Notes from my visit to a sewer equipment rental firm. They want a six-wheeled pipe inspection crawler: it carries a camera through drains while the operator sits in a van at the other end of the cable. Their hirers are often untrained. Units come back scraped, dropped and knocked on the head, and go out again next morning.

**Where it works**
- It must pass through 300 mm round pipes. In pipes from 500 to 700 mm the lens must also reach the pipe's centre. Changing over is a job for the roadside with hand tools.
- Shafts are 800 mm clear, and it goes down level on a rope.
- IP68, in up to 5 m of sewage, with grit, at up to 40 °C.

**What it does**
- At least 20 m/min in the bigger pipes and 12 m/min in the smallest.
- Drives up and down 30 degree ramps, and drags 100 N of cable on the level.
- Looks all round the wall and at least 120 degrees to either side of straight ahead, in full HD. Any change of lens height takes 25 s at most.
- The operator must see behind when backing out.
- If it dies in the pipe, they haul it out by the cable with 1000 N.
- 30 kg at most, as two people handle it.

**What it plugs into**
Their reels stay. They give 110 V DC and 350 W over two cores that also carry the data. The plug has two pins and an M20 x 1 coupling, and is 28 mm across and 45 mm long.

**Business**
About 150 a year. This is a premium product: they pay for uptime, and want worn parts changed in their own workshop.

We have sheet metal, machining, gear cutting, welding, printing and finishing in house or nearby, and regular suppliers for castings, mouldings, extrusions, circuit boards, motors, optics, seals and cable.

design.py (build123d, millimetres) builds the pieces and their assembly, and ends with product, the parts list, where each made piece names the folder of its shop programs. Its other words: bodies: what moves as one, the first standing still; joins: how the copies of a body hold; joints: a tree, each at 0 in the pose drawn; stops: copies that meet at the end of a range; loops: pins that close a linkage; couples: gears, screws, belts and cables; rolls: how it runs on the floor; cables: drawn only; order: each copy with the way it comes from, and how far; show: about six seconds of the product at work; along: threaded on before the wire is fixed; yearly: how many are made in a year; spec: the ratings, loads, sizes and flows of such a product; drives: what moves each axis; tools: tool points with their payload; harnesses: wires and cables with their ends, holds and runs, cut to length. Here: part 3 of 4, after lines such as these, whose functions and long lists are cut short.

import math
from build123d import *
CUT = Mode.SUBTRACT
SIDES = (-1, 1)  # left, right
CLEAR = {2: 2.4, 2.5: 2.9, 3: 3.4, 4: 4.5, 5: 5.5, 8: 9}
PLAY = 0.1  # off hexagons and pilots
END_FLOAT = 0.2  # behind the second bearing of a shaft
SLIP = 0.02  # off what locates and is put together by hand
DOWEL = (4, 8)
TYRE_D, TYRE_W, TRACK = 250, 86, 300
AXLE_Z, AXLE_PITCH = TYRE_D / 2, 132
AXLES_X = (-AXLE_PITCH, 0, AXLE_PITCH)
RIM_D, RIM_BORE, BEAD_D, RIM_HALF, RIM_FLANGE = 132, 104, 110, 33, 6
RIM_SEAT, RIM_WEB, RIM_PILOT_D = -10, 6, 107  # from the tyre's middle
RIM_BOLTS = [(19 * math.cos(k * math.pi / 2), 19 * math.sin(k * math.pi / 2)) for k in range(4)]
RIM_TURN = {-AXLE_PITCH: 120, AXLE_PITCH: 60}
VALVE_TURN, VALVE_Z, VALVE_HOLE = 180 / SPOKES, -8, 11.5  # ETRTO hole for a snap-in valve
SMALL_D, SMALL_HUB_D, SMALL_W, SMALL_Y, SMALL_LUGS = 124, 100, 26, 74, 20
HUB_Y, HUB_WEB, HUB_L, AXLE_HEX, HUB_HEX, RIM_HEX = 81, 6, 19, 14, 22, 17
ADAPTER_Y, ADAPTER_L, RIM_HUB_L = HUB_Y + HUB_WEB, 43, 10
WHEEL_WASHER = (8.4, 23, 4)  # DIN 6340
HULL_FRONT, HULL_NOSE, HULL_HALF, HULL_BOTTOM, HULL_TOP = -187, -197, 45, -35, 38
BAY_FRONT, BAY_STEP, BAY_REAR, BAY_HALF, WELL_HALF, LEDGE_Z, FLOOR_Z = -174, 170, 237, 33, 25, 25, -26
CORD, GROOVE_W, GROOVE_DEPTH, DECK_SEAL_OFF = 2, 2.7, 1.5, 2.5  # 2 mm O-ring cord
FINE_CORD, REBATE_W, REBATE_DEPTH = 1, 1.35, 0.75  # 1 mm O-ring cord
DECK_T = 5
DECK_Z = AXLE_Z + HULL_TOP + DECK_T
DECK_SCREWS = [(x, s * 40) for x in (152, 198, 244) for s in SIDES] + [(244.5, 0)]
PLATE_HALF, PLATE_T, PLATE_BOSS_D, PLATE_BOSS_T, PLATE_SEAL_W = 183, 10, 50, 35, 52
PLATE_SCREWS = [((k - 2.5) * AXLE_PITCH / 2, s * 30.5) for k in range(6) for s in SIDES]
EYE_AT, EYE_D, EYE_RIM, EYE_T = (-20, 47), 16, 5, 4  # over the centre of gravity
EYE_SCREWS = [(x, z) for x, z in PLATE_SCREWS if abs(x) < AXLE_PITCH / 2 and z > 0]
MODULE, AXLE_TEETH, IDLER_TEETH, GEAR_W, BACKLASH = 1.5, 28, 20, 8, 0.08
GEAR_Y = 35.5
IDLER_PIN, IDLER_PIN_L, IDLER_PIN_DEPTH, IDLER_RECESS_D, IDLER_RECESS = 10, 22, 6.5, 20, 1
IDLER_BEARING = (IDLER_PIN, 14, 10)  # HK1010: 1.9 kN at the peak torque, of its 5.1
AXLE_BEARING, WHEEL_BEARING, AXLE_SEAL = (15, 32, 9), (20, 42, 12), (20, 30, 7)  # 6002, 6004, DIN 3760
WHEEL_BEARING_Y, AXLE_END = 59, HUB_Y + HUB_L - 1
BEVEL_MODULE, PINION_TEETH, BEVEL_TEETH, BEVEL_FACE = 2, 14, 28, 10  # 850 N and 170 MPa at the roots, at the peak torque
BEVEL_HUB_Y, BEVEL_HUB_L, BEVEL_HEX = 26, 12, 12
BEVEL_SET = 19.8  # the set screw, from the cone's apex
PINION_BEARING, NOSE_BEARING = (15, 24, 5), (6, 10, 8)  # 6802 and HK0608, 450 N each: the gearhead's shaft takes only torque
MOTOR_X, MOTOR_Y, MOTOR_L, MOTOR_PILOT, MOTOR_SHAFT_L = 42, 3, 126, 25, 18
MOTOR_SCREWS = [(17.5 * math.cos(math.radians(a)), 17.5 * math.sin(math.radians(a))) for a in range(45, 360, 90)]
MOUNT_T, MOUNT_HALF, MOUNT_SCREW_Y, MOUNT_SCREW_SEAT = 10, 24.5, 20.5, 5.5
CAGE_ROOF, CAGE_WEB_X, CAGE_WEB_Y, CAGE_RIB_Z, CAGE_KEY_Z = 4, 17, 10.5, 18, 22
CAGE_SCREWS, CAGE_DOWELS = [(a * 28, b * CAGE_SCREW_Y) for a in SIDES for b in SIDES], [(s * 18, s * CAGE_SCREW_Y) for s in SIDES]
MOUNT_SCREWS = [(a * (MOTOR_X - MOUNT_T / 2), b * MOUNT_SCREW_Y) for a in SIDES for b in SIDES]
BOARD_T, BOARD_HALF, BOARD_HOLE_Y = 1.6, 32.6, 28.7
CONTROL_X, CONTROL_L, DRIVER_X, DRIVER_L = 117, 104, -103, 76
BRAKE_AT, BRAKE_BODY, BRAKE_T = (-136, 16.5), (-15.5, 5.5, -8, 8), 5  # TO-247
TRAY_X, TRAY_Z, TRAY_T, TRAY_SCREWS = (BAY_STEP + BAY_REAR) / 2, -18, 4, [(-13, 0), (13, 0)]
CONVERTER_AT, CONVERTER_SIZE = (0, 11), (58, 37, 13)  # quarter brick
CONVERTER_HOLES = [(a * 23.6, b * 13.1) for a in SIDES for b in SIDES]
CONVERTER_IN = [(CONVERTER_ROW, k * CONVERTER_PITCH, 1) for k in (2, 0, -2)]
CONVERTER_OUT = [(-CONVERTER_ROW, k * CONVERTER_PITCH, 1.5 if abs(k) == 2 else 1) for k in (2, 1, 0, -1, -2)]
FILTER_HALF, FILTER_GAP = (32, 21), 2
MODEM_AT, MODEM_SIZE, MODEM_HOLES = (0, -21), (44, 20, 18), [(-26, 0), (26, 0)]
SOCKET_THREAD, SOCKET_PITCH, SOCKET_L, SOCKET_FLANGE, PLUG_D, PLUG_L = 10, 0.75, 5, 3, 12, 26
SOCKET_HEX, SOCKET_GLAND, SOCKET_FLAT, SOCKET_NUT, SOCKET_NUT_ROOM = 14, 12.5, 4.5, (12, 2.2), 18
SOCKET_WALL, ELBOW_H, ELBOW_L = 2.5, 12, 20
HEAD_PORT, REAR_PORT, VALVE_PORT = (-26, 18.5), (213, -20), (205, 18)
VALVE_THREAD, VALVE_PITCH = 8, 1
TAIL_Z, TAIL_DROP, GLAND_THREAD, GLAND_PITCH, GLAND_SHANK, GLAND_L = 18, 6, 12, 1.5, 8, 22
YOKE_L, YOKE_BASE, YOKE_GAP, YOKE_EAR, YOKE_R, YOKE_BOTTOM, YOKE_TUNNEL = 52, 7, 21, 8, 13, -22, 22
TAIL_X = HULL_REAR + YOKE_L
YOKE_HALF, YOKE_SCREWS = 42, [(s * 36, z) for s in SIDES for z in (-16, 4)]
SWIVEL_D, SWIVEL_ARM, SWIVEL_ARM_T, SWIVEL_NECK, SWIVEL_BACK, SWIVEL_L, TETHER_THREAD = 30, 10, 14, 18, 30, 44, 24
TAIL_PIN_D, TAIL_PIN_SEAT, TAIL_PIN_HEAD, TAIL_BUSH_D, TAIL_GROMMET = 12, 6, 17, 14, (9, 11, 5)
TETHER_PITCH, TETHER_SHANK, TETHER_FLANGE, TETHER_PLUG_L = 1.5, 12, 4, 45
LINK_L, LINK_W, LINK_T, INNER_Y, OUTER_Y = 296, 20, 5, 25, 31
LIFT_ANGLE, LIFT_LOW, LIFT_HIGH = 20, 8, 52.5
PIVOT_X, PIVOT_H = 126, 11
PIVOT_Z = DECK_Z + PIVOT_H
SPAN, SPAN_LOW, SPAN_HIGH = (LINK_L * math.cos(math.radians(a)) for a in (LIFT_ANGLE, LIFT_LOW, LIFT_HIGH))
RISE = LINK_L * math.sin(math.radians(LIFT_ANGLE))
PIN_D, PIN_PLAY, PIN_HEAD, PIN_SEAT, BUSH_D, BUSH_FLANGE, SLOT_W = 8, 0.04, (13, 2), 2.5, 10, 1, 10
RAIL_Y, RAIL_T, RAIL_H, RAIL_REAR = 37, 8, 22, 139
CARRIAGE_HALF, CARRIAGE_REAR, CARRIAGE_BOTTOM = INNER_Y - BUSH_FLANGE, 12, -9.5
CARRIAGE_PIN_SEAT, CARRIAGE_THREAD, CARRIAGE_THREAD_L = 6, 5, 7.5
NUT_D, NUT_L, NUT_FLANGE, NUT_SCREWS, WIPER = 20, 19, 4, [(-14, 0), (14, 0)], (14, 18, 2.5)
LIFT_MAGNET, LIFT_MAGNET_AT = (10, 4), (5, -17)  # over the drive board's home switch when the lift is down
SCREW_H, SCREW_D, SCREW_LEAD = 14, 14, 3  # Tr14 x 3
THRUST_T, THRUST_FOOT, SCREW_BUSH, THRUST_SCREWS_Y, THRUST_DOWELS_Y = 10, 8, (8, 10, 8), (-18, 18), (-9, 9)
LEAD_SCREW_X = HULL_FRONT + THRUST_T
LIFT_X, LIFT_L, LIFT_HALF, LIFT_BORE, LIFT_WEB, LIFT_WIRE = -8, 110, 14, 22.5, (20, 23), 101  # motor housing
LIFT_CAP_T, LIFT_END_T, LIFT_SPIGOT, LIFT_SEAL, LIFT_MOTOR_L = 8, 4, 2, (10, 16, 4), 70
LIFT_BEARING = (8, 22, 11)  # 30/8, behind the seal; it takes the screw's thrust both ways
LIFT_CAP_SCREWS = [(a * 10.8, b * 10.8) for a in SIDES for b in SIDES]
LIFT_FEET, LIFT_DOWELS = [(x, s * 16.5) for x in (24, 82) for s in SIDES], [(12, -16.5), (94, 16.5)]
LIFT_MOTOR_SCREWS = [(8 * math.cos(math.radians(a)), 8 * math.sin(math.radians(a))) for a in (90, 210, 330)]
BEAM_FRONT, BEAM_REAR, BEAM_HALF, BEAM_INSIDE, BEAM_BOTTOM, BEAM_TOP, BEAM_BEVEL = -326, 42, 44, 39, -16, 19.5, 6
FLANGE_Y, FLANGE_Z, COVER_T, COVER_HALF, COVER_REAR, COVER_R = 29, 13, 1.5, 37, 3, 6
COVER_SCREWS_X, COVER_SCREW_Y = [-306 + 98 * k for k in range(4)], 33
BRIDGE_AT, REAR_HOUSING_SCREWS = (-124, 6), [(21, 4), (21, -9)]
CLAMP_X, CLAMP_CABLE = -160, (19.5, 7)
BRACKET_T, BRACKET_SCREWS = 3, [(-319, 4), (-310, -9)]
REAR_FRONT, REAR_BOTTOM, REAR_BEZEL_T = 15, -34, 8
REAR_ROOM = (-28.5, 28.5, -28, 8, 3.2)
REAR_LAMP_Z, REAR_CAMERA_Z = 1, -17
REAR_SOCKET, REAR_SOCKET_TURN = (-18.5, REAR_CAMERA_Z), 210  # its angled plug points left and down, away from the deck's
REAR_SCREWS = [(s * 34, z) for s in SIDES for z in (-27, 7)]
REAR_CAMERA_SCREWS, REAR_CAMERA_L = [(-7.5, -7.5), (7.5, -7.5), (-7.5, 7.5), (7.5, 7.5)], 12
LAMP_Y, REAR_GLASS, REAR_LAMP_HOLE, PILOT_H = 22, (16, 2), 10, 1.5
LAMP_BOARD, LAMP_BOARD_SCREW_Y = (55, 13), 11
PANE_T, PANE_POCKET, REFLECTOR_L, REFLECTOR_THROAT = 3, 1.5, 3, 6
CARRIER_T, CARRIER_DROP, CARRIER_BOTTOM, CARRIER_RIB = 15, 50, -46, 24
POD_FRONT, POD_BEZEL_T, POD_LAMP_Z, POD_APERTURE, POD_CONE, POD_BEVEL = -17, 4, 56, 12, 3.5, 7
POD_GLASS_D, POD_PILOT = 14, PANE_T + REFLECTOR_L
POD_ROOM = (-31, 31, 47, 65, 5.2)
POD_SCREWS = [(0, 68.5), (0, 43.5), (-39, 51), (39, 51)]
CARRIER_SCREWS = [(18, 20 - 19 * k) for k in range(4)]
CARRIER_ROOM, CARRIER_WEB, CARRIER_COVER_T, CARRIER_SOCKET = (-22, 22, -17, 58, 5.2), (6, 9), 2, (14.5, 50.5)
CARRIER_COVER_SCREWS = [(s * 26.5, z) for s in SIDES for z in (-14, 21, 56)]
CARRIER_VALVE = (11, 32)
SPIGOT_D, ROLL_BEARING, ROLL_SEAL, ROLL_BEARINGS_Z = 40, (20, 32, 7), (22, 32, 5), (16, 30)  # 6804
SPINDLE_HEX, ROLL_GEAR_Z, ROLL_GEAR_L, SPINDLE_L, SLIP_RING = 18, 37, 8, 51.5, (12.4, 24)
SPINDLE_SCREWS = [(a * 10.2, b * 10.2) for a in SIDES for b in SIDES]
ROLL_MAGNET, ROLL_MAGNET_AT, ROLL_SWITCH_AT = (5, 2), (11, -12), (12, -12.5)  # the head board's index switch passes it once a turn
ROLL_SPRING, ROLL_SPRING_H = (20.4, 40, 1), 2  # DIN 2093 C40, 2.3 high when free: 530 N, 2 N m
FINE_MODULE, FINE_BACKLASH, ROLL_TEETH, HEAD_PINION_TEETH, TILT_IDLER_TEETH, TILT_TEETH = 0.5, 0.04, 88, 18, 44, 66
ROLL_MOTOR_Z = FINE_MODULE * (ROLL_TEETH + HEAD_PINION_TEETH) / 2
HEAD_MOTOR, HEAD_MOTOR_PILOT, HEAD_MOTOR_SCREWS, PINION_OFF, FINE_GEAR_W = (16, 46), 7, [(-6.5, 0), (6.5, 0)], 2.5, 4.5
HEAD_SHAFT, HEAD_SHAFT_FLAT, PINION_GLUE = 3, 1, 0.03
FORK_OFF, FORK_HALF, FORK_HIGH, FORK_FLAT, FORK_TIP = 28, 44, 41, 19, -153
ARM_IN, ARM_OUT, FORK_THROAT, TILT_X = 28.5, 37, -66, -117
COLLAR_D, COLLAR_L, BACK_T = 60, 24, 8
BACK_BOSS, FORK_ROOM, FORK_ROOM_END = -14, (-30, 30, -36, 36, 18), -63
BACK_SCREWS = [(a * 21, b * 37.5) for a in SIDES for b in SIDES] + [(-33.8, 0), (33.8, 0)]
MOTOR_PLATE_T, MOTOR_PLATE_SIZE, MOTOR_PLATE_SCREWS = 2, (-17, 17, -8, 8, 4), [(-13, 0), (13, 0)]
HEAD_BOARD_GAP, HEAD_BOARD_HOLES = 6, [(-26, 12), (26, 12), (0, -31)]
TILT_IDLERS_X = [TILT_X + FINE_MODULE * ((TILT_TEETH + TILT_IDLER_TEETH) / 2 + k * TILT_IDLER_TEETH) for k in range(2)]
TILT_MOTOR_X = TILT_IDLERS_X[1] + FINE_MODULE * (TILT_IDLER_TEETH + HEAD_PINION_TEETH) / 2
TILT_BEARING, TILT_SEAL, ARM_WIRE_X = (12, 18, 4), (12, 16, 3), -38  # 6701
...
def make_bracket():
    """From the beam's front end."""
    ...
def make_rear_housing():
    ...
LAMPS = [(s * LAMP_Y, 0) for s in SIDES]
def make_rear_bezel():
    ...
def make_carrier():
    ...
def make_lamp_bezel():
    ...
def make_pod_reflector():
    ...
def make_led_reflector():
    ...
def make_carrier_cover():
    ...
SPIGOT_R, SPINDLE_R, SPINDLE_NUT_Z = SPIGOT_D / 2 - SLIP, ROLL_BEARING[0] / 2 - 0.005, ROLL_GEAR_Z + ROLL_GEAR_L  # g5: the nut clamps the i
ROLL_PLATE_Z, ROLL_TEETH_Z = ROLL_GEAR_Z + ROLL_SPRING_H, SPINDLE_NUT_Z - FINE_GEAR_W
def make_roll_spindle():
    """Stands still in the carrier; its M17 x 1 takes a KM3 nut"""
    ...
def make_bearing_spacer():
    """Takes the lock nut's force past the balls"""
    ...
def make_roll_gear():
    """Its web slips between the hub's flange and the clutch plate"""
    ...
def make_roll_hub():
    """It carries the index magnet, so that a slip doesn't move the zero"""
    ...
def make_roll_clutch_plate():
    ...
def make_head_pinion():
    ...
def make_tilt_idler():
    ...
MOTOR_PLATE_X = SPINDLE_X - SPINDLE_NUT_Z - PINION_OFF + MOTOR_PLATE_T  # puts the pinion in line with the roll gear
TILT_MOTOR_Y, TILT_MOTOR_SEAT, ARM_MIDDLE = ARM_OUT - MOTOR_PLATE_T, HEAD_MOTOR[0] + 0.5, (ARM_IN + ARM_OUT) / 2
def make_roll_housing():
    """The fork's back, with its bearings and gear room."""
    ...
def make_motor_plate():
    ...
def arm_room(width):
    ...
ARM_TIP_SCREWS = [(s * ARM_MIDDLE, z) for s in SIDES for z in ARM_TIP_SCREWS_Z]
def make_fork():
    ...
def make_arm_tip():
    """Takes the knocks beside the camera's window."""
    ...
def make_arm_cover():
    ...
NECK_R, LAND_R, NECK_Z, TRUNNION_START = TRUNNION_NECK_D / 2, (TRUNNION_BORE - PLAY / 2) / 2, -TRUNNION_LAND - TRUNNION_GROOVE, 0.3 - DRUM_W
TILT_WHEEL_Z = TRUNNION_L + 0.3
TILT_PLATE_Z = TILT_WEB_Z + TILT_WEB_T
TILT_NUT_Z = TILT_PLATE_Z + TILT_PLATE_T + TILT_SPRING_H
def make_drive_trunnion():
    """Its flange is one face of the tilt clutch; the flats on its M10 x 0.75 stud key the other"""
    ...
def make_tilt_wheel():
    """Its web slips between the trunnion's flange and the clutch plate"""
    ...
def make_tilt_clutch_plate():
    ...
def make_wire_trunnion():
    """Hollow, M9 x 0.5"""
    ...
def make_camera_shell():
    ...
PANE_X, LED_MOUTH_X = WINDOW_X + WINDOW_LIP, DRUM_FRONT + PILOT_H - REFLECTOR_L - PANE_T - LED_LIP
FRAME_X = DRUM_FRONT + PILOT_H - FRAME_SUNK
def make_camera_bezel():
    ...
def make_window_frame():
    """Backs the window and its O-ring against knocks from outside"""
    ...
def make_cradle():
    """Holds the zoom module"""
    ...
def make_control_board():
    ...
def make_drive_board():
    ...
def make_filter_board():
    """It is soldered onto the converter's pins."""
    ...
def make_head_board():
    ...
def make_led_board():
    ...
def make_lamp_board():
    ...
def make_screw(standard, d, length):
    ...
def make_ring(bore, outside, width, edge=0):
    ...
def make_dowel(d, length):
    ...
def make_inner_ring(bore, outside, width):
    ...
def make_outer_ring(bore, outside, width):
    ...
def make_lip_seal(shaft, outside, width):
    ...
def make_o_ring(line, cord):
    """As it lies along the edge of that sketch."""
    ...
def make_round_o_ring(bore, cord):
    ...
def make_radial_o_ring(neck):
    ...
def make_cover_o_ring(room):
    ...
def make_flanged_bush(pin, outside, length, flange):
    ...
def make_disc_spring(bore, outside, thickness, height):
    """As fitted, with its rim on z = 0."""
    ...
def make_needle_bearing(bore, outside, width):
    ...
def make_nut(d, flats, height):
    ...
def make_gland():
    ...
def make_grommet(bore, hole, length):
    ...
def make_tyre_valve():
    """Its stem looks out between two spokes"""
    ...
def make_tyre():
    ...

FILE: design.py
def bevel_teeth(teeth, mate, lag=0):
    """Straight bevel teeth and their body, with the cone's apex at the origin and a tooth lag pitches from +x. Gives the z of the back."""
    cone = math.atan2(teeth, mate)
    virtual, reach = teeth / math.cos(cone), BEVEL_MODULE * math.hypot(teeth, mate) / 2
    toe = 1 - BEVEL_FACE / reach

    def heel(rise):
        return reach * math.sin(cone) + rise * math.cos(cone), reach * math.cos(cone) - rise * math.sin(cone)

    def flank(rise, way):
        r, z = heel(rise)
        return Vector(*polar(r, way * half_tooth(BEVEL_MODULE, virtual, 2 * BACKLASH, BEVEL_MODULE * virtual / 2 + rise) / math.cos(cone)), z)

    back = Vector(math.sin(cone), 0, math.cos(cone))
    left, right = ([p * (reach / p.dot(back)) for p in (flank(k * BEVEL_MODULE, way) for k in (-1.4, 0, 1))] for way in SIDES)
    ends = [Wire([Edge.make_three_point_arc(*[p * f for p in left]), Edge.make_line(left[2] * f, right[2] * f),
                  Edge.make_three_point_arc(*[p * f for p in right[::-1]]), Edge.make_line(right[0] * f, left[0] * f)]) for f in (1, toe)]
    small, large = (tuple(v * f for v in heel(-1.25 * BEVEL_MODULE)) for f in (toe - 0.02, 1.02))
    turned([(0, small[1]), small, large, (large[0], large[1] + 1), (0, large[1] + 1)])
    tooth = Solid.make_loft(ends, ruled=True)
    add([Rot(0, 0, 360 * (k + lag) / teeth) * tooth for k in range(teeth)], clean=False)
    return large[1] + 1


def make_bevel_pinion():
    with BuildPart() as pinion:
        shoulder = MOTOR_X - MOUNT_T
        prism(discs(17.5), "Z", bevel_teeth(PINION_TEETH, BEVEL_TEETH, 0.5), shoulder)
        nose, collar, end = CAGE_WEB_X - NOSE_BEARING[2] + 0.2, CAGE_WEB_X + END_FLOAT, shoulder + PINION_BEARING[2] + 0.5
        r, hub = NOSE_BEARING[0] / 2, PINION_BEARING[0] / 2 + 0.005
        turned([(0, nose), (r - 0.5, nose), (r, nose + 0.5), (r, collar), (6.5, collar), (6.5, shoulder), (hub, shoulder), (hub, end - 0.5), (hub - 0.5, end), (0, end)])
        prism(d_shape(8 + 2 * SLIP, 3 + SLIP), "Z", MOTOR_X - MOTOR_SHAFT_L - 0.5, end, CUT)
    return pinion.part


def make_bevel_wheel():
    with BuildPart() as wheel:
        prism(discs(24), "Z", bevel_teeth(BEVEL_TEETH, PINION_TEETH), BEVEL_HUB_Y - MOTOR_Y)
        prism(hexagon(BEVEL_HEX), "Z", 0, BEVEL_HUB_Y, CUT)
        drill(spots("+Y", 12, [(0, BEVEL_SET)]), 3, 7)
    return wheel.part


def make_gearmotor(head, body, pilot, shaft, screws, thread):
    """head, body, pilot: (diameter, length); the shaft points to +z from the face at z = 0."""
    with BuildPart() as motor:
        turned([(0, -3), (shaft / 2 + 0.03, -3), (shaft / 2 + 0.03, pilot[1]), (pilot[0] / 2 - 0.02, pilot[1]), (pilot[0] / 2 - 0.02, 0), (head[0] / 2, 0), (head[0] / 2, -head[1]),
                (body[0] / 2, -head[1]), (body[0] / 2, 0.5 - body[1]), (body[0] / 2 - 0.5, -body[1]), (0, -body[1])])
        drill(spots("+Z", 0, screws), thread, 2.5 * thread)
    return motor.part


def make_motor_shaft(d, length, flat=None):
    with BuildPart() as shaft:
        turned([(0, -3), (d / 2, -3), (d / 2, length - 0.2), (d / 2 - 0.2, length), (0, length)])
        if flat:
            prism(patch(-d, d, -d, -flat[0]), "Z", flat[1], length, CUT)
    return shaft.part


SCREW_SHOULDER, SCREW_END = LIFT_X + LIFT_SPIGOT - LEAD_SCREW_X, LIFT_X + LIFT_WEB[0] - 1 - LEAD_SCREW_X
SCREW_LAND, SCREW_NUT = LIFT_X - LIFT_CAP_T - 2 - LEAD_SCREW_X, SCREW_SHOULDER + LIFT_BEARING[2]


def make_lead_screw():
    """Tip, thread, the seal's ground land (below the thread's root of 10.5), the bearing's journal, M8 x 1, and a D socket for the motor's shaft."""
    with BuildPart() as screw:
        tip, crest, land, journal = (SCREW_BUSH[0] - PLAY) / 2, SCREW_D / 2, LIFT_SEAL[0] / 2, LIFT_BEARING[0] / 2 + 0.003
        turned([(0, 0.5 - THRUST_T), (tip - 0.5, 0.5 - THRUST_T), (tip, 1 - THRUST_T), (tip, 0.5), (land, 0.5), (crest, 2.5), (crest, SCREW_LAND - 2), (land, SCREW_LAND),
                (land, SCREW_SHOULDER - 0.8), (land - 0.2, SCREW_SHOULDER), (journal, SCREW_SHOULDER), (journal, SCREW_NUT - 1), (4, SCREW_NUT - 1), (4, SCREW_END - 0.5), (3.5, SCREW_END), (0, SCREW_END)])
        prism(d_shape(4 + 2 * SLIP, 1.5 + SLIP), "Z", SCREW_END - 10, SCREW_END, CUT)
    return screw.part


def make_lead_nut():
    with BuildPart() as nut:
        prism(discs(NUT_D - 2 * SLIP), "Z", -NUT_L, 0)
        prism(discs(35) & patch(-20, 20, -11, 11), "Z", 0, NUT_FLANGE)
        drill(spots("+Z", NUT_FLANGE), SCREW_D + PLAY, NUT_L + NUT_FLANGE)
        drill(spots("+Z", NUT_FLANGE) + spots("-Z", -NUT_L), *WIPER[1:])
        drill(spots("+Z", NUT_FLANGE, NUT_SCREWS), CLEAR[3], NUT_FLANGE)
    return nut.part


def make_lock_nut():
    with BuildPart() as nut:
        turned(ring(17, 28, 0, 5, 0.5))
        with Locations((0, 0, 2.5)), PolarLocations(14, 4):
            Box(4, 4, 5, mode=CUT)
    return nut.part


def make_converter():
    with BuildPart() as brick:
        length, width, height = CONVERTER_SIZE
        prism(patch(-length / 2, length / 2, -width / 2, width / 2, 2), "Z", 0, height)
        drill(spots("+Z", height, CONVERTER_HOLES), CLEAR[3], height)
        for x, y, d in CONVERTER_IN + CONVERTER_OUT:
            prism(discs(d, [(x, y)]), "Z", height, height + 4.6)
    return brick.part


def make_brake_resistor():
    with BuildPart() as resistor:
        prism(patch(*BRAKE_BODY, 0.5) - discs(3.6), "Z", 0, BRAKE_T)
    return resistor.part


def make_modem():
    with BuildPart() as modem:
        length, width, height = MODEM_SIZE
        prism(patch(-length / 2, length / 2, -width / 2, width / 2, 1), "Z", 0, height)
        prism(slot(*MODEM_HOLES, 7), "Z", 0, 3)
        drill(spots("+Z", 3, MODEM_HOLES), CLEAR[3], 3)
    return modem.part


def make_fitting(thread, shank, flats, flange, nose, flat=None):
    """A bulkhead part: thread below z = 0, then a hexagon, then a nose of (diameter, length)."""
    with BuildPart() as fitting:
        prism(d_shape(thread, flat) if flat else discs(thread), "Z", -shank, 0)
        prism(hexagon(flats) & discs(1.08 * flats), "Z", 0, flange)
        turned([(0, flange), (nose[0] / 2, flange), (nose[0] / 2, flange + nose[1] - 0.4), (nose[0] / 2 - 0.4, flange + nose[1]), (0, flange + nose[1])])
    return fitting.part


PLUG_NUT = [(0, 6), (4.5, 6), (4.5, 0), (PLUG_D / 2, 0), (PLUG_D / 2, 7), (5, 7.5)]


def make_straight_plug():
    return lathe_piece([*PLUG_NUT, (5, 16), (3.6, PLUG_L), (0, PLUG_L)])


def make_angled_plug():
    with BuildPart() as plug:
        turned([*PLUG_NUT, (5, ELBOW_H + 5, 3), (0, ELBOW_H + 5)])
        prism(discs(7.6, [(0, ELBOW_H)]), "X", 0, ELBOW_L)
    return plug.part


def make_tether_plug():
    return lathe_piece([(0, 13), (10, 13), (10, 0), (13, 0), (14, 1), (14, 17), (11, 19), (11, 38), (6, TETHER_PLUG_L), (0, TETHER_PLUG_L)])


def make_pane(shape, thickness):
    with BuildPart() as pane:
        prism(shape, "Z", 0, thickness)
    return pane.part


def make_zoom_module():
    with BuildPart() as module:
        prism(patch(-16, 16, -ZOOM_HALF, ZOOM_HALF, 2), "X", -20, ZOOM_REAR)
        prism(discs(26), "X", -30.4, -20)
        sink(spots("-X", -30.4), [(22, 0), (14, 2), (0, 1)])
        drill(spots("-Z", -ZOOM_HALF, ZOOM_SCREWS), 2, 4)
    return module.part

def make_rear_camera():
    with BuildPart() as camera:
        prism(patch(-10, 10, -10, 10, 1.5), "Z", -REAR_CAMERA_L, 0)
        prism(discs(12), "Z", 0, 6.5)
        drill(spots("+Z", 0, REAR_CAMERA_SCREWS), CLEAR[2], REAR_CAMERA_L)
    return camera.part


# Every screw, threaded pin, trunnion and clutch nut goes in with medium threadlocker; the wheel bolts take 15 N m.
SCREWS = {
    "Side plate screw": ("ISO7380", 4, 16), "Eye screw": ("ISO7380", 4, 20), "Deck screw": ("ISO10642", 4, 12), "Rail screw": ("ISO7380", 4, 35), "Cage screw": ("ISO4762", 4, 12),
    "Drive motor screw": ("ISO4762", 4, 12), "Flange screw": ("ISO7380", 4, 10), "Bevel set screw": ("ISO4026", 3, 6), "Board screw": ("ISO4762", 3, 6),
    "Tray screw": ("ISO10642", 4, 10), "Converter screw": ("ISO4762", 3, 20), "Modem screw": ("ISO4762", 3, 6), "Yoke screw": ("ISO4762", 5, 16),
    "Resistor screw": ("ISO4762", 3, 10), "Rail foot screw": ("ISO10642", 3, 12), "Arm tip screw": ("ISO7380", 2.5, 16),
    "Wheel bolt": ("ISO4762", 8, 55), "Middle wheel bolt": ("ISO4762", 8, 16), "Rim screw": ("ISO4762", 4, 12),
    "Thrust block screw": ("ISO4762", 4, 20), "Nut screw": ("ISO4762", 3, 10), "Lift housing screw": ("ISO4762", 3, 10), "Lift motor screw": ("ISO4762", 2, 6),
    "Seal cap screw": ("ISO4762", 2.5, 12), "End cap screw": ("ISO4762", 2.5, 8), "Pivot screw": ("ISO7380", 4, 12), "Centre screw": ("ISO7380", 4, 10),
    "Slide screw": ("ISO7380", 4, 10), "Cross shaft screw": ("ISO7380", 4, 12), "Bridge screw": ("ISO7380", 4, 12), "Rear housing screw": ("ISO7380", 4, 10), "Cover screw": ("ISO7380", 3, 6),
    "Clamp screw": ("ISO7380", 3, 16), "Bracket screw": ("ISO7380", 4, 8), "Carrier screw": ("ISO7380", 4, 10), "Rear bezel screw": ("ISO4762", 2.5, 10),
    "Rear camera screw": ("ISO4762", 2, 16), "Lamp board screw": ("ISO4762", 2, 4), "Lamp bezel screw": ("ISO4762", 2, 6), "Carrier cover screw": ("ISO4762", 2.5, 8),
    "Spindle screw": ("ISO4762", 3, 8), "Fork screw": ("ISO4762", 2.5, 12), "Motor plate screw": ("ISO4762", 2.5, 6), "Roll motor screw": ("ISO10642", 2, 6),
    "Tilt motor screw": ("ISO10642", 2, 6), "Head board screw": ("ISO4762", 2.5, 12), "Arm cover screw": ("ISO4762", 2, 6), "Trunnion screw": ("ISO7380", 4, 8),
    "Camera bezel screw": ("ISO4762", 2, 8), "LED board screw": ("ISO4762", 2, 5), "Cradle screw": ("ISO4762", 2, 6), "Zoom screw": ("ISO4762", 2, 4), "Frame screw": ("ISO10642", 2, 6),
}


# Places

HULL = Pos(0, 0, AXLE_Z)
DECK = Pos(0, 0, DECK_Z)
TRAY = HULL * Pos(TRAY_X, 0, TRAY_Z)
FILTER = TRAY * Pos(*CONVERTER_AT, TRAY_T + CONVERTER_SIZE[2] + FILTER_GAP)
BRAKE = HULL * Pos(*BRAKE_AT, FLOOR_Z)
TAIL = HULL * Pos(TAIL_X, 0, TAIL_Z)
TETHER = TAIL * Pos(0, 0, -TAIL_DROP)
LIFT = DECK * Pos(LIFT_X, 0, SCREW_H)
THRUST = DECK * Pos(LEAD_SCREW_X, 0, SCREW_H)
PIVOT = Pos(PIVOT_X, 0, PIVOT_Z)
CARRIAGE = PIVOT * Pos(-SPAN, 0, 0)
CROSS = PIVOT * Pos(-SPAN / 2, 0, RISE / 2)
SLIDER = PIVOT * Pos(-SPAN, 0, RISE)
BEAM = PIVOT * Pos(0, 0, RISE)
CARRIER = BEAM * Pos(CARRIER_X, 0, -CARRIER_DROP)
FORK = CARRIER * Pos(-FORK_OFF, 0, 0)
CAMERA = FORK * Pos(TILT_X, 0, 0)
OVER = Rot(0, 180, 0)


def outward(s, y, x=0, z=0):
    """On side s, with z outward and y up."""
    return Plane((x, s * y, z), x_dir=(-s, 0, 0), z_dir=(0, s, 0)).location


def lengthwise(s, x, y=0, z=0):
    """With z to the front (-1) or the rear (1), and y up."""
    return Plane((x, y, z), x_dir=(0, s, 0), z_dir=(s, 0, 0)).location


def on(place, side, at, points=((0, 0),)):
    return [place * spot for spot in spots(side, at, points)]


def both(place, y, points=((0, 0),)):
    return [place * outward(s, y, x, z) for s in SIDES for x, z in points]


AXLES = both(HULL, 0, AXLE_POINTS)
END_AXLES, MIDDLE_AXLES = both(HULL, 0, AXLE_POINTS[::2]), both(HULL, 0)
RIMS = [HULL * outward(s, TRACK / 2, x) * Rot(0, 0, RIM_TURN[x]) for s in SIDES for x in AXLES_X[::2]]
IDLERS = both(HULL, GEAR_Y, IDLER_POINTS)
IDLER_TURNS = [180 / IDLER_TEETH, 0, 180 / IDLER_TEETH] * 4
MOTORS = [HULL * lengthwise(-s, s * MOTOR_X, s * MOTOR_Y) * Rot(0, 0, 180) for s in SIDES]
PINIONS = [HULL * lengthwise(s, 0, s * MOTOR_Y) * Rot(0, 0, 180) for s in SIDES]
REAR_BEZEL, LAMP_BEZEL, CARRIER_COVER = BEAM * lengthwise(1, BEAM_REAR), CARRIER * lengthwise(-1, POD_FRONT), CARRIER * lengthwise(1, CARRIER_T)
LAMP_BOARDS = [LAMP_BEZEL * Pos(0, POD_LAMP_Z, -POD_PILOT - BOARD_T), REAR_BEZEL * Pos(0, REAR_LAMP_Z, -PILOT_H - BOARD_T)]
SOCKETS = [*on(DECK, "+Z", 0, [HEAD_PORT, REAR_PORT]), CARRIER_COVER * Pos(*CARRIER_SOCKET, CARRIER_COVER_T),
           REAR_BEZEL * Pos(*REAR_SOCKET, REAR_BEZEL_T) * Rot(0, 0, REAR_SOCKET_TURN)]
SPINDLE = CARRIER * lengthwise(-1, CARRIER_WEB[0])
MOTOR_PLATE = FORK * lengthwise(1, MOTOR_PLATE_X, 0, ROLL_MOTOR_Z)
HEAD_MOTORS = [MOTOR_PLATE * Pos(0, 0, -MOTOR_PLATE_T), FORK * outward(-1, TILT_MOTOR_Y, TILT_MOTOR_X) * Rot(0, 0, 90)]
HEAD_BOARD = FORK * lengthwise(-1, BACK_BOSS - HEAD_BOARD_GAP)
GROMMETS = [FORK * outward(1, FORK_ROOM[1], ARM_WIRE_X), CAMERA * outward(1, DRUM_HALF + TRUNNION_START)]
CLAMP = BEAM * Pos(CLAMP_X, *CLAMP_CABLE)
SUNK = Pos(0, 0, -REBATE_DEPTH / 2)

if __name__ == "__main__":
    def copies(piece, places):
        return [place * piece for place in places]

    def screws(name, places):
        return copies(make_screw(*SCREWS[name]), places)

    axle_bearings, wheel_bearings = (both(HULL, y, AXLE_POINTS) for y in (GEAR_Y - AXLE_BEARING[2], WHEEL_BEARING_Y))
    pinion_bearings = [pinion * Pos(0, 0, MOTOR_X - MOUNT_T) for pinion in PINIONS]
    dowels = on(HULL, "+Z", LEDGE_Z + CAGE_ROOF - DOWEL[1], CAGE_DOWELS) + on(DECK, "+Z", DOWEL_IN_LIFT - DOWEL[1], DECK_DOWELS)
    roll_bearings = [SPINDLE * Pos(0, 0, z) for z in ROLL_BEARINGS_Z]
    tilt_bearings = both(CAMERA, ARM_OUT - TILT_BEARING[2])
    arms = [FORK * outward(s, ARM_OUT) * Rot(0, 0, 90 + 90 * s) for s in SIDES]
    washers = [rim * Pos(0, 0, RIM_SEAT) for rim in RIMS] + [axle * Pos(0, 0, HUB_Y + HUB_L) for axle in MIDDLE_AXLES]
    bushes = both(PIVOT, OUTER_Y + LINK_T) + [p * OVER for p in both(CROSS, OUTER_Y) + both(CARRIAGE, INNER_Y) + both(BEAM, INNER_Y)]
    rear_panes = on(REAR_BEZEL, "+Z", REAR_BEZEL_T - 2.5, [*shifted(LAMPS, 0, REAR_LAMP_Z), (0, REAR_CAMERA_Z)])
    pod_lamps, camera_leds = on(LAMP_BEZEL, "+Z", -POD_PILOT, shifted(LAMPS, 0, POD_LAMP_Z)), on(CAMERA, "-X", DRUM_FRONT + PILOT_H, CAMERA_LEDS)
    pod_panes, lenses = ([p * Pos(0, 0, REFLECTOR_L) for p in lamps] for lamps in (pod_lamps, camera_leds))
    window, in_gland = CAMERA * lengthwise(-1, PANE_X + PANE_T), Pos(0, 0, (PANE_T - PANE_POCKET) / 2)
    keyed_sockets, drive_trunnion = SOCKETS[::3], CAMERA * outward(-1, DRUM_HALF)
    lift_caps = [LIFT * lengthwise(-1, 0), LIFT * lengthwise(1, LIFT_L)]
    lead_nut = CARRIAGE * lengthwise(1, CARRIAGE_REAR, 0, SCREW_H - PIVOT_H)

    assembly = Compound(children=[
        HULL * make_hull(),  # Hull-1
        *copies(make_side_plate(), both(HULL, HULL_HALF)),  # Side plate
        *copies(make_o_ring(plate_seal_line(), CORD), both(HULL, HULL_HALF + GROOVE_DEPTH / 2)),  # Side O-ring
        *copies(make_lowering_eye(), [HULL * outward(-1, y) for y in (HULL_HALF + PLATE_T, -HULL_HALF - PLATE_T - EYE_T)]),  # Lowering eye
        *screws("Side plate screw", both(HULL, HULL_HALF + PLATE_T, [p for p in PLATE_SCREWS if p not in EYE_SCREWS])),  # Side plate screw
        *screws("Eye screw", both(HULL, HULL_HALF + PLATE_T + EYE_T, EYE_SCREWS)),  # Eye screw
        DECK * make_deck(),  # Deck-1
        HULL * Pos(0, 0, HULL_TOP - GROOVE_DEPTH / 2) * make_o_ring(deck_seal_line(), CORD),  # Deck O-ring-1
        *screws("Deck screw", on(DECK, "+Z", 0, DECK_SCREWS)),  # Deck screw
        *copies(make_fitting(VALVE_THREAD, DECK_T, 11, 3, (9, 8)), [DECK * Pos(*VALVE_PORT), CARRIER_COVER * Pos(*CARRIER_VALVE, CARRIER_COVER_T)]),  # Fill valve
        *copies(make_dowel(*DOWEL), dowels),  # Dowel

        HULL * make_motor_cage(),  # Motor cage-1
        *screws("Cage screw", on(HULL, "+Z", LEDGE_Z + CAGE_ROOF, CAGE_SCREWS)),  # Cage screw
        *copies(make_motor_flange(), [HULL * lengthwise(-s, s * MOTOR_X) for s in SIDES]),  # Motor flange
        *screws("Flange screw", on(HULL, "+Z", LEDGE_Z + CAGE_ROOF, MOUNT_SCREWS)),  # Flange screw
        *copies(make_gearmotor((42, 70), (40, MOTOR_L), (MOTOR_PILOT, 2), 8, MOTOR_SCREWS, 4), MOTORS),  # Drive motor
        *copies(make_motor_shaft(8, MOTOR_SHAFT_L, (3, 4)), MOTORS),  # Drive motor shaft
        *screws("Drive motor screw", [p for motor in MOTORS for p in on(motor, "+Z", MOUNT_SCREW_SEAT, MOTOR_SCREWS)]),  # Drive motor screw
        *copies(make_bevel_pinion(), PINIONS),  # Bevel pinion
        *copies(make_inner_ring(*PINION_BEARING), pinion_bearings),  # Pinion bearing inner
        *copies(make_outer_ring(*PINION_BEARING), pinion_bearings),  # Pinion bearing outer
        *copies(make_needle_bearing(*NOSE_BEARING), [pinion * Pos(0, 0, CAGE_WEB_X - NOSE_BEARING[2]) for pinion in PINIONS]),  # Nose bearing
        *copies(make_bevel_wheel(), both(HULL, MOTOR_Y)),  # Bevel wheel
        *screws("Bevel set screw", [p for wheel in both(HULL, MOTOR_Y) for p in on(wheel, "+Y", 12, [(0, BEVEL_SET)])]),  # Bevel set screw
        *copies(make_axle(), END_AXLES),  # Axle
        *copies(make_drive_axle(), MIDDLE_AXLES),  # Drive axle
        *copies(make_inner_ring(*AXLE_BEARING), axle_bearings),  # Axle bearing inner
        *copies(make_outer_ring(*AXLE_BEARING), axle_bearings),  # Axle bearing outer
        *copies(make_inner_ring(*WHEEL_BEARING), wheel_bearings),  # Wheel bearing inner
        *copies(make_outer_ring(*WHEEL_BEARING), wheel_bearings),  # Wheel bearing outer
        *copies(make_lip_seal(*AXLE_SEAL), both(HULL, HULL_HALF + PLATE_BOSS_T - AXLE_SEAL[2], AXLE_POINTS)),  # Axle seal
        *copies(make_idler(), [p * Pos(0, 0, IDLER_PLAY) * Rot(0, 0, a) for p, a in zip(IDLERS, IDLER_TURNS)]),  # Idler
        *copies(make_needle_bearing(*IDLER_BEARING), both(HULL, GEAR_Y + IDLER_PLAY + (IDLER_W - IDLER_BEARING[2]) / 2, IDLER_POINTS)),  # Idler bearing
        *copies(make_dowel(IDLER_PIN + 0.02, IDLER_PIN_L), both(HULL, GEAR_Y - IDLER_PIN_DEPTH, IDLER_POINTS)),  # Idler pin

        HULL * Pos(CONTROL_X, 0, LEDGE_Z) * make_control_board(),  # Control board-1
        HULL * Pos(DRIVER_X, 0, LEDGE_Z) * make_drive_board(),  # Drive board-1
        *screws("Board screw", on(HULL, "+Z", LEDGE_Z + BOARD_T, BOARD_SCREWS)),  # Board screw
        TRAY * make_power_tray(),  # Power tray-1
        *screws("Tray screw", on(TRAY, "+Z", TRAY_T, TRAY_SCREWS)),  # Tray screw
        TRAY * Pos(*CONVERTER_AT, TRAY_T) * make_converter(),  # Converter-1
        *copies(make_ring(3.2, 6, FILTER_GAP), on(FILTER, "-Z", 0, CONVERTER_HOLES)),  # Filter spacer
        FILTER * make_filter_board(),  # Filter board-1
        *screws("Converter screw", on(FILTER, "+Z", BOARD_T, CONVERTER_HOLES)),  # Converter screw
        BRAKE * make_brake_resistor(),  # Brake resistor-1
        *screws("Resistor screw", on(BRAKE, "+Z", BRAKE_T)),  # Resistor screw
        TRAY * Pos(*MODEM_AT, TRAY_T) * make_modem(),  # Modem-1
        *screws("Modem screw", on(TRAY, "+Z", TRAY_T + 3, shifted(MODEM_HOLES, *MODEM_AT))),  # Modem screw
        TETHER * lengthwise(1, -YOKE_L) * make_gland(),  # Feed-through-1
        *copies(make_fitting(SOCKET_THREAD, SOCKET_L, SOCKET_HEX, SOCKET_FLANGE, (9, 5.5), SOCKET_FLAT), SOCKETS),  # Socket
        *copies(make_nut(SOCKET_THREAD, *SOCKET_NUT), [p * Pos(0, 0, -SOCKET_WALL) * OVER for p in keyed_sockets]),  # Socket nut
        *copies(make_round_o_ring(SOCKET_THREAD + 0.3, FINE_CORD), [p * SUNK for p in keyed_sockets]),  # Socket O-ring
        *copies(make_angled_plug(), [p * Pos(0, 0, SOCKET_FLANGE) for p in keyed_sockets]),  # Angled plug
        *copies(make_straight_plug(), [p * Pos(0, 0, SOCKET_FLANGE) for p in SOCKETS[1:3]]),  # Straight plug

        TAIL * make_tail_yoke(),  # Tail yoke-1
        *screws("Yoke screw", on(TAIL, "+X", YOKE_BASE - YOKE_L, YOKE_SCREWS)),  # Yoke screw
        *copies(make_flanged_bush(TAIL_PIN_D, TAIL_BUSH_D, YOKE_EAR, 19), [p * OVER for p in both(TAIL, YOKE_GAP)]),  # Tail bush
        TAIL * make_tail_swivel(),  # Tail swivel-1
        TETHER * lengthwise(1, SWIVEL_NECK - 0.5) * make_ring(TAIL_GROMMET[0], TAIL_GROMMET[1] + 0.3, TAIL_GROMMET[2], 0.4),  # Tail grommet-1
        *copies(make_tail_pin(), both(TAIL, SWIVEL_HALF - TAIL_PIN_SEAT + TAIL_PIN_L)),  # Tail pin
        TETHER * lengthwise(1, SWIVEL_L) * make_fitting(TETHER_THREAD, TETHER_SHANK, 27, TETHER_FLANGE, (20, 12)),  # Tether socket-1
        TETHER * lengthwise(1, SWIVEL_L + TETHER_FLANGE) * make_tether_plug(),  # Tether plug-1

        *copies(make_small_hub(), [axle * Pos(0, 0, HUB_Y) for axle in AXLES]),  # Small hub
        *copies(make_small_tyre(), [axle * Pos(0, 0, SMALL_Y + SMALL_W / 2) for axle in AXLES]),  # Small tyre
        *copies(make_hub_adapter(), [axle * Pos(0, 0, ADAPTER_Y) for axle in END_AXLES]),  # Hub adapter
        *copies(make_outer_rim(), RIMS),  # Outer rim
        *copies(make_inner_rim(), RIMS),  # Inner rim
        *copies(make_tyre(), RIMS),  # Tyre
        *copies(make_tyre_valve(), [on(rim * Rot(0, 0, VALVE_TURN), "-X", RIM_BORE / 2 - 0.5, [(0, VALVE_Z)])[0] for rim in RIMS]),  # Tyre valve
        *screws("Rim screw", [p for rim in RIMS for p in on(rim, "-Z", RIM_BACK - RIM_WEB, RIM_BOLTS)]),  # Rim screw
        *copies(make_ring(*WHEEL_WASHER), washers),  # Wheel washer
        *screws("Wheel bolt", [p * Pos(0, 0, WHEEL_WASHER[2]) for p in washers[:4]]),  # Wheel bolt
        *screws("Middle wheel bolt", [p * Pos(0, 0, WHEEL_WASHER[2]) for p in washers[4:]]),  # Middle wheel bolt
        *copies(make_hub_cap(), RIMS),  # Hub cap
        *copies(make_round_o_ring(CAP_GROOVE_D - 0.3, 1.5), [rim * Pos(0, 0, sum(CAP_GROOVE) / 2) for rim in RIMS]),  # Hub O-ring

        DECK * Pos(0, -RAIL_Y - RAIL_T / 2, 0) * make_left_rail(),  # Left rail-1
        DECK * Pos(0, RAIL_Y + RAIL_T / 2, 0) * make_right_rail(),  # Right rail-1
        *screws("Rail screw", on(DECK, "+Z", RAIL_H, RAIL_SCREWS)),  # Rail screw
        *screws("Rail foot screw", on(DECK, "-Z", -DECK_T, RAIL_FEET)),  # Rail foot screw
        LIFT * make_lift_housing(),  # Lift housing-1
        *screws("Lift housing screw", on(DECK, "-Z", -DECK_T, shifted(LIFT_FEET, LIFT_X))),  # Lift housing screw
        *copies(make_round_o_ring(3.8, FINE_CORD), on(DECK * SUNK, "+Z", 0, shifted(LIFT_FEET, LIFT_X))),  # Foot O-ring
        DECK * SUNK * Pos(LIFT_X + LIFT_WIRE, 0) * make_round_o_ring(8.5, FINE_CORD),  # Wire way O-ring-1
        DECK * Pos(LIFT_X + LIFT_WIRE, 0, -DECK_T) * make_grommet(*DECK_GROMMET),  # Deck grommet-1
        lift_caps[0] * make_lift_seal_cap(),  # Lift seal cap-1
        lift_caps[1] * make_lift_end_cap(),  # Lift end cap-1
        *copies(make_round_o_ring(LIFT_BORE + 0.3, FINE_CORD), [p * SUNK for p in lift_caps]),  # Cap O-ring
        *screws("Seal cap screw", on(lift_caps[0], "+Z", LIFT_CAP_T, LIFT_CAP_SCREWS)),  # Seal cap screw
        *screws("End cap screw", on(lift_caps[1], "+Z", LIFT_END_T, LIFT_CAP_SCREWS)),  # End cap screw
        LIFT * lengthwise(-1, LIFT_WEB[1]) * make_gearmotor((22, 28), (21.8, LIFT_MOTOR_L), (10, 1.5), 4, LIFT_MOTOR_SCREWS, 2),  # Lift motor-1
        LIFT * lengthwise(-1, LIFT_WEB[1]) * make_motor_shaft(4, 13, (1.5, 3.5)),  # Lift motor shaft-1
        *screws("Lift motor screw", on(LIFT, "-X", LIFT_WEB[0], LIFT_MOTOR_SCREWS)),  # Lift motor screw
        LIFT * lengthwise(1, LIFT_SPIGOT) * make_inner_ring(*LIFT_BEARING),  # Lift bearing inner-1
        LIFT * lengthwise(1, LIFT_SPIGOT) * make_outer_ring(*LIFT_BEARING),  # Lift bearing outer-1
        THRUST * lengthwise(1, SCREW_NUT) * make_nut(8, 13, 4),  # Lift bearing nut-1
        lift_caps[0] * Pos(0, 0, LIFT_CAP_T - LIFT_SEAL[2]) * make_lip_seal(*LIFT_SEAL),  # Lift seal-1
        THRUST * lengthwise(1, 0) * make_lead_screw(),  # Lead screw-1
        THRUST * make_thrust_block(),  # Thrust block-1
        THRUST * lengthwise(-1, -1) * make_ring(SCREW_BUSH[0], SCREW_BUSH[1] + 0.03, SCREW_BUSH[2], 0.2),  # Screw bush-1
        *screws("Thrust block screw", on(DECK, "+Z", THRUST_FOOT, THRUST_SCREWS)),  # Thrust block screw
        CARRIAGE * make_carriage(),  # Carriage-1
        lead_nut * make_lead_nut(),  # Lead nut-1
        *copies(make_ring(WIPER[0], WIPER[1] + 2 * PLAY, WIPER[2]), [lead_nut * Pos(0, 0, z) for z in (-NUT_L, NUT_FLANGE - WIPER[2])]),  # Wiper
        CARRIAGE * Pos(*LIFT_MAGNET_AT, CARRIAGE_BOTTOM + 0.5) * make_pane(discs(LIFT_MAGNET[0]), LIFT_MAGNET[1]),  # Lift magnet-1
        *screws("Nut screw", on(lead_nut, "+Z", NUT_FLANGE, NUT_SCREWS)),  # Nut screw
        *copies(make_carriage_pin(), both(CARRIAGE, CARRIAGE_HALF - CARRIAGE_PIN_SEAT + CARRIAGE_PIN_L)),  # Carriage pin
        *copies(make_rail_roller(), both(CARRIAGE, RAIL_Y)),  # Rail roller
        *copies(make_outer_link(), [PIVOT * outward(s, OUTER_Y) * Rot(0, 0, 90 - s * (90 - LIFT_ANGLE)) for s in SIDES]),  # Outer link
        *copies(make_inner_link(), [CARRIAGE * outward(s, INNER_Y) * Rot(0, 0, 90 + s * (90 - LIFT_ANGLE)) for s in SIDES]),  # Inner link
        *copies(make_flanged_bush(PIN_D, BUSH_D, LINK_T, 15), bushes),  # Pivot bush
        *copies(make_pivot_pin(), [p * OVER for p in both(PIVOT, OUTER_Y - PLAY)] + both(CROSS, OUTER_Y + LINK_T + PLAY)),  # Pivot pin
        *screws("Pivot screw", both(PIVOT, RAIL_Y + RAIL_T)),  # Pivot screw
        *screws("Centre screw", [p * OVER for p in both(CROSS, INNER_Y)]),  # Centre screw
        *copies(make_slide_pin(), both(SLIDER, BEAM_HALF + 2 * PLAY)),  # Slide pin
        *screws("Slide screw", [p * OVER for p in both(SLIDER, OUTER_Y)]),  # Slide screw
        *copies(make_beam_roller(), both(SLIDER, BEAM_INSIDE)),  # Beam roller

        BEAM * make_left_beam(),  # Left beam-1
        BEAM * make_right_beam(),  # Right beam-1
        BEAM * outward(1, 0) * make_cross_shaft(),  # Cross shaft-1
        *copies(make_link_spacer(), both(BEAM, INNER_Y + LINK_T + PLAY)),  # Link spacer
        *screws("Cross shaft screw", both(BEAM, BEAM_HALF)),  # Cross shaft screw
        BEAM * Pos(BRIDGE_AT[0], 0, BRIDGE_AT[1]) * make_beam_bridge(),  # Beam bridge-1
        *screws("Bridge screw", both(BEAM, BEAM_HALF, [BRIDGE_AT])),  # Bridge screw
        BEAM * Pos(0, 0, BEAM_TOP) * make_beam_cover(),  # Beam cover-1
        *screws("Cover screw", on(BEAM, "+Z", BEAM_TOP + COVER_T, COVER_SCREWS)),  # Cover screw
        *copies(make_cable_clamp(), [CLAMP, CLAMP * OVER]),  # Cable clamp
        *screws("Clamp screw", on(CLAMP, "-Z", -CLAMP_T / 2, [(0, COVER_SCREW_Y - CLAMP_CABLE[0])])),  # Clamp screw
        *copies(make_bracket(), [BEAM * outward(-1, y, BEAM_FRONT) for y in (BEAM_HALF, -BEAM_HALF - BRACKET_T)]),  # Bracket
        *screws("Bracket screw", both(BEAM, BEAM_HALF + BRACKET_T, BRACKET_SCREWS)),  # Bracket screw
        *screws("Carrier screw", both(CARRIER, BEAM_HALF + BRACKET_T, CARRIER_SCREWS)),  # Carrier screw

        BEAM * make_rear_housing(),  # Rear housing-1
        *screws("Rear housing screw", both(BEAM, BEAM_HALF, REAR_HOUSING_SCREWS)),  # Rear housing screw
        REAR_BEZEL * make_rear_bezel(),  # Rear bezel-1
        REAR_BEZEL * SUNK * make_cover_o_ring(REAR_ROOM),  # Rear O-ring-1
        *screws("Rear bezel screw", on(REAR_BEZEL, "+Z", REAR_BEZEL_T - 3, REAR_SCREWS)),  # Rear bezel screw
        REAR_BEZEL * Pos(0, REAR_CAMERA_Z, -PILOT_H) * make_rear_camera(),  # Rear camera-1
        *screws("Rear camera screw", on(REAR_BEZEL, "-Z", -PILOT_H - REAR_CAMERA_L, shifted(REAR_CAMERA_SCREWS, 0, REAR_CAMERA_Z))),  # Rear camera screw
        *copies(make_lamp_board(), LAMP_BOARDS),  # Lamp board
        *screws("Lamp board screw", [p for board in LAMP_BOARDS for p in on(board, "-Z", 0, [(s * LAMP_BOARD_SCREW_Y, 0) for s in SIDES])]),  # Lamp board screw
        *copies(make_pane(discs(REAR_GLASS[0] - PLAY), REAR_GLASS[1]), rear_panes),  # Lamp glass

        CARRIER * make_carrier(),  # Carrier-1
        LAMP_BEZEL * make_lamp_bezel(),  # Lamp bezel-1
        *copies(make_pane(discs(POD_GLASS_D), PANE_T), pod_panes),  # Pod glass
        *copies(make_radial_o_ring(POD_GLASS_D), [p * in_gland for p in pod_panes]),  # Pod O-ring
        *copies(make_pod_reflector(), pod_lamps),  # Pod reflector
        LAMP_BEZEL * SUNK * make_cover_o_ring(POD_ROOM),  # Lamp O-ring-1
        *screws("Lamp bezel screw", on(LAMP_BEZEL, "+Z", POD_BEZEL_T - 2, POD_SCREWS)),  # Lamp bezel screw
        CARRIER_COVER * make_carrier_cover(),  # Carrier cover-1
        CARRIER_COVER * SUNK * make_cover_o_ring(CARRIER_ROOM),  # Carrier O-ring-1
        *screws("Carrier cover screw", on(CARRIER_COVER, "+Z", CARRIER_COVER_T, CARRIER_COVER_SCREWS)),  # Carrier cover screw
        SPINDLE * make_roll_spindle(),  # Roll spindle-1
        SPINDLE * Pos(0, 0, 3) * make_round_o_ring(37.4, 1.5),  # Spigot O-ring-1
        *screws("Spindle screw", on(CARRIER, "+X", CARRIER_WEB[1], SPINDLE_SCREWS)),  # Spindle screw
        SPINDLE * Pos(0, 0, ROLL_PLATE_Z) * OVER * make_disc_spring(*ROLL_SPRING, ROLL_SPRING_H),  # Roll disc spring-1
        SPINDLE * Pos(0, 0, ROLL_PLATE_Z) * make_roll_clutch_plate(),  # Roll clutch plate-1
        SPINDLE * Pos(0, 0, ROLL_TEETH_Z) * make_roll_gear(),  # Roll gear-1
        SPINDLE * Pos(0, 0, ROLL_TEETH_Z) * make_roll_hub(),  # Roll hub-1
        SPINDLE * Pos(*ROLL_MAGNET_AT, SPINDLE_NUT_Z - ROLL_MAGNET[1]) * make_pane(discs(ROLL_MAGNET[0]), ROLL_MAGNET[1]),  # Roll magnet-1
        SPINDLE * Pos(0, 0, SPINDLE_NUT_Z) * make_lock_nut(),  # Lock nut-1
        SPINDLE * Pos(0, 0, SPINDLE_L) * lathe_piece([(0, -SLIP_RING[1]), *ring(5.06, SLIP_RING[0], -SLIP_RING[1], 0)[1:], (2.53, -8), (0, -8)]),  # Slip ring-1
        SPINDLE * Pos(0, 0, SPINDLE_L - 8) * make_dowel(5, 13),  # Slip ring rotor-1
        *copies(make_inner_ring(*ROLL_BEARING), roll_bearings),  # Roll bearing inner
        *copies(make_outer_ring(*ROLL_BEARING), roll_bearings),  # Roll bearing outer
        roll_bearings[0] * Pos(0, 0, ROLL_BEARING[2]) * make_bearing_spacer(),  # Bearing spacer-1
        FORK * lengthwise(1, COLLAR_L - ROLL_SEAL[2]) * make_lip_seal(*ROLL_SEAL),  # Roll seal-1

        FORK * make_roll_housing(),  # Roll housing-1
        FORK * make_fork(),  # Fork-1
        FORK * lengthwise(1, -BACK_T) * SUNK * make_cover_o_ring(FORK_ROOM),  # Fork O-ring-1
        *screws("Fork screw", on(FORK, "+X", 0, BACK_SCREWS)),  # Fork screw
        MOTOR_PLATE * make_motor_plate(),  # Motor plate-1
        *screws("Motor plate screw", on(MOTOR_PLATE, "-Z", -MOTOR_PLATE_T, MOTOR_PLATE_SCREWS)),  # Motor plate screw
        *copies(make_gearmotor((HEAD_MOTOR[0], 28), (HEAD_MOTOR[0] - 0.2, HEAD_MOTOR[1]), (HEAD_MOTOR_PILOT, 1), HEAD_SHAFT, HEAD_MOTOR_SCREWS, 2), HEAD_MOTORS),  # Head motor
        *copies(make_motor_shaft(HEAD_SHAFT - PINION_GLUE, PINION_OFF + FINE_GEAR_W, (HEAD_SHAFT_FLAT - PINION_GLUE / 2, PINION_OFF)), HEAD_MOTORS),  # Head motor shaft
        *copies(make_head_pinion(), [p * Pos(0, 0, PINION_OFF) for p in HEAD_MOTORS]),  # Head pinion
        *screws("Roll motor screw", on(MOTOR_PLATE, "+Z", 0, HEAD_MOTOR_SCREWS)),  # Roll motor screw
        *screws("Tilt motor screw", on(HEAD_MOTORS[1], "+Z", MOTOR_PLATE_T, HEAD_MOTOR_SCREWS)),  # Tilt motor screw
        HEAD_BOARD * make_head_board(),  # Head board-1
        *copies(make_ring(2.7, 5, HEAD_BOARD_GAP), on(HEAD_BOARD, "-Z", 0, HEAD_BOARD_HOLES)),  # Board spacer
        *screws("Head board screw", on(HEAD_BOARD, "+Z", BOARD_T, HEAD_BOARD_HOLES)),  # Head board screw
        *copies(make_dowel(4, 10), [FORK * outward(-1, ARM_OUT - 5, x) for x in TILT_IDLERS_X]),  # Tilt idler pin
        *copies(make_tilt_idler(), [FORK * outward(-1, ARM_OUT + PLAY, x) * Rot(0, 0, a) for x, a in zip(TILT_IDLERS_X, (180 / TILT_IDLER_TEETH, 0))]),  # Tilt idler
        *copies(make_arm_cover(), arms),  # Arm cover
        *copies(make_arm_tip(), arms),  # Arm tip
        *screws("Arm tip screw", on(FORK, "-X", FORK_TIP, ARM_TIP_SCREWS)),  # Arm tip screw
        *copies(make_o_ring(arm_room(ARM_SEAL_W), FINE_CORD), [arm * SUNK for arm in arms]),  # Arm O-ring
        *screws("Arm cover screw", both(FORK, ARM_OUT + ARM_SCREW_SEAT, ARM_SCREWS)),  # Arm cover screw
        *copies(make_inner_ring(*TILT_BEARING), tilt_bearings),  # Tilt bearing inner
        *copies(make_outer_ring(*TILT_BEARING), tilt_bearings),  # Tilt bearing outer
        *copies(make_lip_seal(*TILT_SEAL), [p * OVER for p in tilt_bearings]),  # Tilt seal

        CAMERA * make_camera_shell(),  # Camera shell-1
        drive_trunnion * make_drive_trunnion(),  # Drive trunnion-1
        drive_trunnion * Pos(0, 0, TILT_WHEEL_Z) * make_tilt_wheel(),  # Tilt wheel-1
        drive_trunnion * Pos(0, 0, TILT_PLATE_Z) * make_tilt_clutch_plate(),  # Tilt clutch plate-1
        drive_trunnion * Pos(0, 0, TILT_NUT_Z - TILT_SPRING_H) * make_disc_spring(*TILT_SPRING, TILT_SPRING_H),  # Tilt disc spring-1
        drive_trunnion * Pos(0, 0, TILT_NUT_Z) * make_nut(TILT_STUD[0], *TILT_NUT),  # Tilt clutch nut-1
        CAMERA * outward(1, DRUM_HALF) * make_wire_trunnion(),  # Wire trunnion-1
        *copies(make_radial_o_ring(TRUNNION_NECK_D), both(CAMERA, DRUM_HALF + NECK_Z + TRUNNION_GROOVE / 2)),  # Trunnion O-ring
        CAMERA * outward(-1, ARM_OUT - STOP_DEPTH, STOP_R) * make_dowel(*STOP_PIN),  # Stop pin-1
        *copies(make_grommet(*GROMMET), GROMMETS),  # Grommet
        CAMERA * outward(1, DRUM_ROOM[0]) * make_ring(4.3, 12, 1),  # Trunnion washer-1
        *screws("Trunnion screw", [CAMERA * outward(1, DRUM_ROOM[0] + 1)]),  # Trunnion screw
        CAMERA * make_camera_bezel(),  # Camera bezel-1
        CAMERA * lengthwise(-1, DRUM_FRONT) * SUNK * make_cover_o_ring(DRUM_ROOM),  # Camera O-ring-1
        *screws("Camera bezel screw", on(CAMERA, "-X", BEZEL_SEAT, BEZEL_SCREWS)),  # Camera bezel screw
        window * make_pane(patch(*WINDOW), PANE_T),  # Camera window-1
        window * in_gland * make_o_ring(patch(*WINDOW, grow=REBATE_DEPTH / 2), FINE_CORD),  # Window O-ring-1
        CAMERA * make_window_frame(),  # Window frame-1
        *screws("Frame screw", on(CAMERA, "+X", FRAME_X, FRAME_SCREWS)),  # Frame screw
        *copies(make_pane(discs(LED_LENS_D), PANE_T), lenses),  # LED lens
        *copies(make_radial_o_ring(LED_LENS_D), [p * in_gland for p in lenses]),  # Lens O-ring
        *copies(make_led_reflector(), camera_leds),  # LED reflector
        CAMERA * lengthwise(-1, LED_BOARD_X) * make_led_board(),  # LED board-1
        *screws("LED board screw", on(CAMERA, "+X", LED_BOARD_X, LED_BOARD_SCREWS[2:])),  # LED board screw
        CAMERA * make_cradle(),  # Cradle-1
        *screws("Cradle screw", on(CAMERA, "+X", LED_BOARD_X + CRADLE_T, CRADLE_SCREWS)),  # Cradle screw
        CAMERA * make_zoom_module(),  # Zoom module-1
        CAMERA * lengthwise(1, ZOOM_REAR) * make_pane(patch(-HEAT_PAD[0] / 2, HEAT_PAD[0] / 2, -HEAT_PAD[1] / 2, HEAT_PAD[1] / 2), HEAT_PAD[2]),  # Heat pad-1
        *screws("Zoom screw", on(CAMERA, "-Z", -ZOOM_HALF - CRADLE_T, ZOOM_SCREWS)),  # Zoom screw
    ])


# The product

def n(piece, *numbers):
    """Copies by their numbers; the first, if none is given."""
    return [f"{piece}-{k}" for k in numbers or (1,)]


def upto(piece, last, first=1):
    return n(piece, *range(first, last + 1))


def one(*pieces):
    return [f"{piece}-1" for piece in pieces]


def rings(bearing, *numbers):
    return n(f"{bearing} bearing inner", *numbers) + n(f"{bearing} bearing outer", *numbers)


def at(place, x=0, y=0, z=0):
    return [round(v, 3) for v in (place * Pos(x, y, z)).position]


def put(names, way, travel=40):
    return {"put": [names] if isinstance(names, str) else names, "from": way, "travel": travel}


def group(name, first, *steps):
    return {"group": name, "steps": [{"put": [first]}, *steps]}


def thread(male, d, pitch, start, end):
    return {"male": male, "d": d, "pitch": pitch, "from": list(start), "to": list(end)}


def axial(male, d, pitch, start, end, points=((0, 0),)):
    return [thread(male, d, pitch, (x, y, start), (x, y, end)) for x, y in points]


def unit(name, material, finish, grams, threads=()):
    return {"bought": name, "material": material, "finish": finish, "grams": grams, **({"threads": list(threads)} if threads else {})}


UP, DOWN, FORE, AFT, LEFT, RIGHT = [0, 0, 1], [0, 0, -1], [-1, 0, 0], [1, 0, 0], [0, -1, 0], [0, 1, 0]
ALUMINIUM, STAINLESS = "aluminium 6061-T6", "stainless steel 316"
MADE = {
    (ALUMINIUM, "aluminium"): ["Hull", "Side plate", "Deck", "Motor cage", "Motor flange", "Power tray", "Tail yoke", "Outer rim", "Left rail", "Right rail", "Lift housing", "Lift seal cap",
                               "Lift end cap", "Thrust block", "Carriage", "Left beam", "Right beam", "Beam bridge", "Rear housing", "Rear bezel", "Carrier", "Lamp bezel",
                               "Carrier cover", "Roll housing", "Fork", "Motor plate", "Arm cover", "Arm tip", "Camera shell", "Camera bezel", "Pod reflector", "LED reflector"],
    (ALUMINIUM, "#84878a anodised aluminium"): ["Outer link", "Inner link"],
    (ALUMINIUM, "#2c2d30 anodised aluminium"): ["Small hub", "Window frame"],
    (ALUMINIUM, "black paint"): ["Inner rim"],
    ("aluminium 5052-H32", "#3f4752 paint"): ["Beam cover"],
    (STAINLESS, "stainless steel"): ["Hub adapter", "Tail swivel", "Pivot pin", "Slide pin", "Tail pin", "Carriage pin", "Cross shaft", "Roll spindle", "Bearing spacer",
                                     "Drive trunnion", "Wire trunnion", "Head pinion", "Bracket", "Lowering eye", "Roll hub", "Roll clutch plate", "Tilt clutch plate"],
    ("stainless steel 304", "stainless steel"): ["Cradle"],
    ("stainless steel 420", "stainless steel"): ["Axle", "Drive axle"],
    ("alloy steel 42CrMo4", "steel"): ["Idler"],
    ("brass C360", "brass"): ["Roll gear", "Tilt wheel", "Tilt idler"],
    ("acetal (POM)", "#3a3c40 plastic"): ["Hub cap"],
    ("acetal (POM)", "black plastic"): ["Rail roller", "Beam roller", "Link spacer", "Cable clamp"],
    ("rubber NR", "black rubber"): ["Small tyre"],
    ("FR4", "green"): ["Control board", "Drive board", "Filter board", "Head board"],
    ("FR4", "black"): ["LED board"],
    ("FR4", "white"): ["Lamp board"],
}
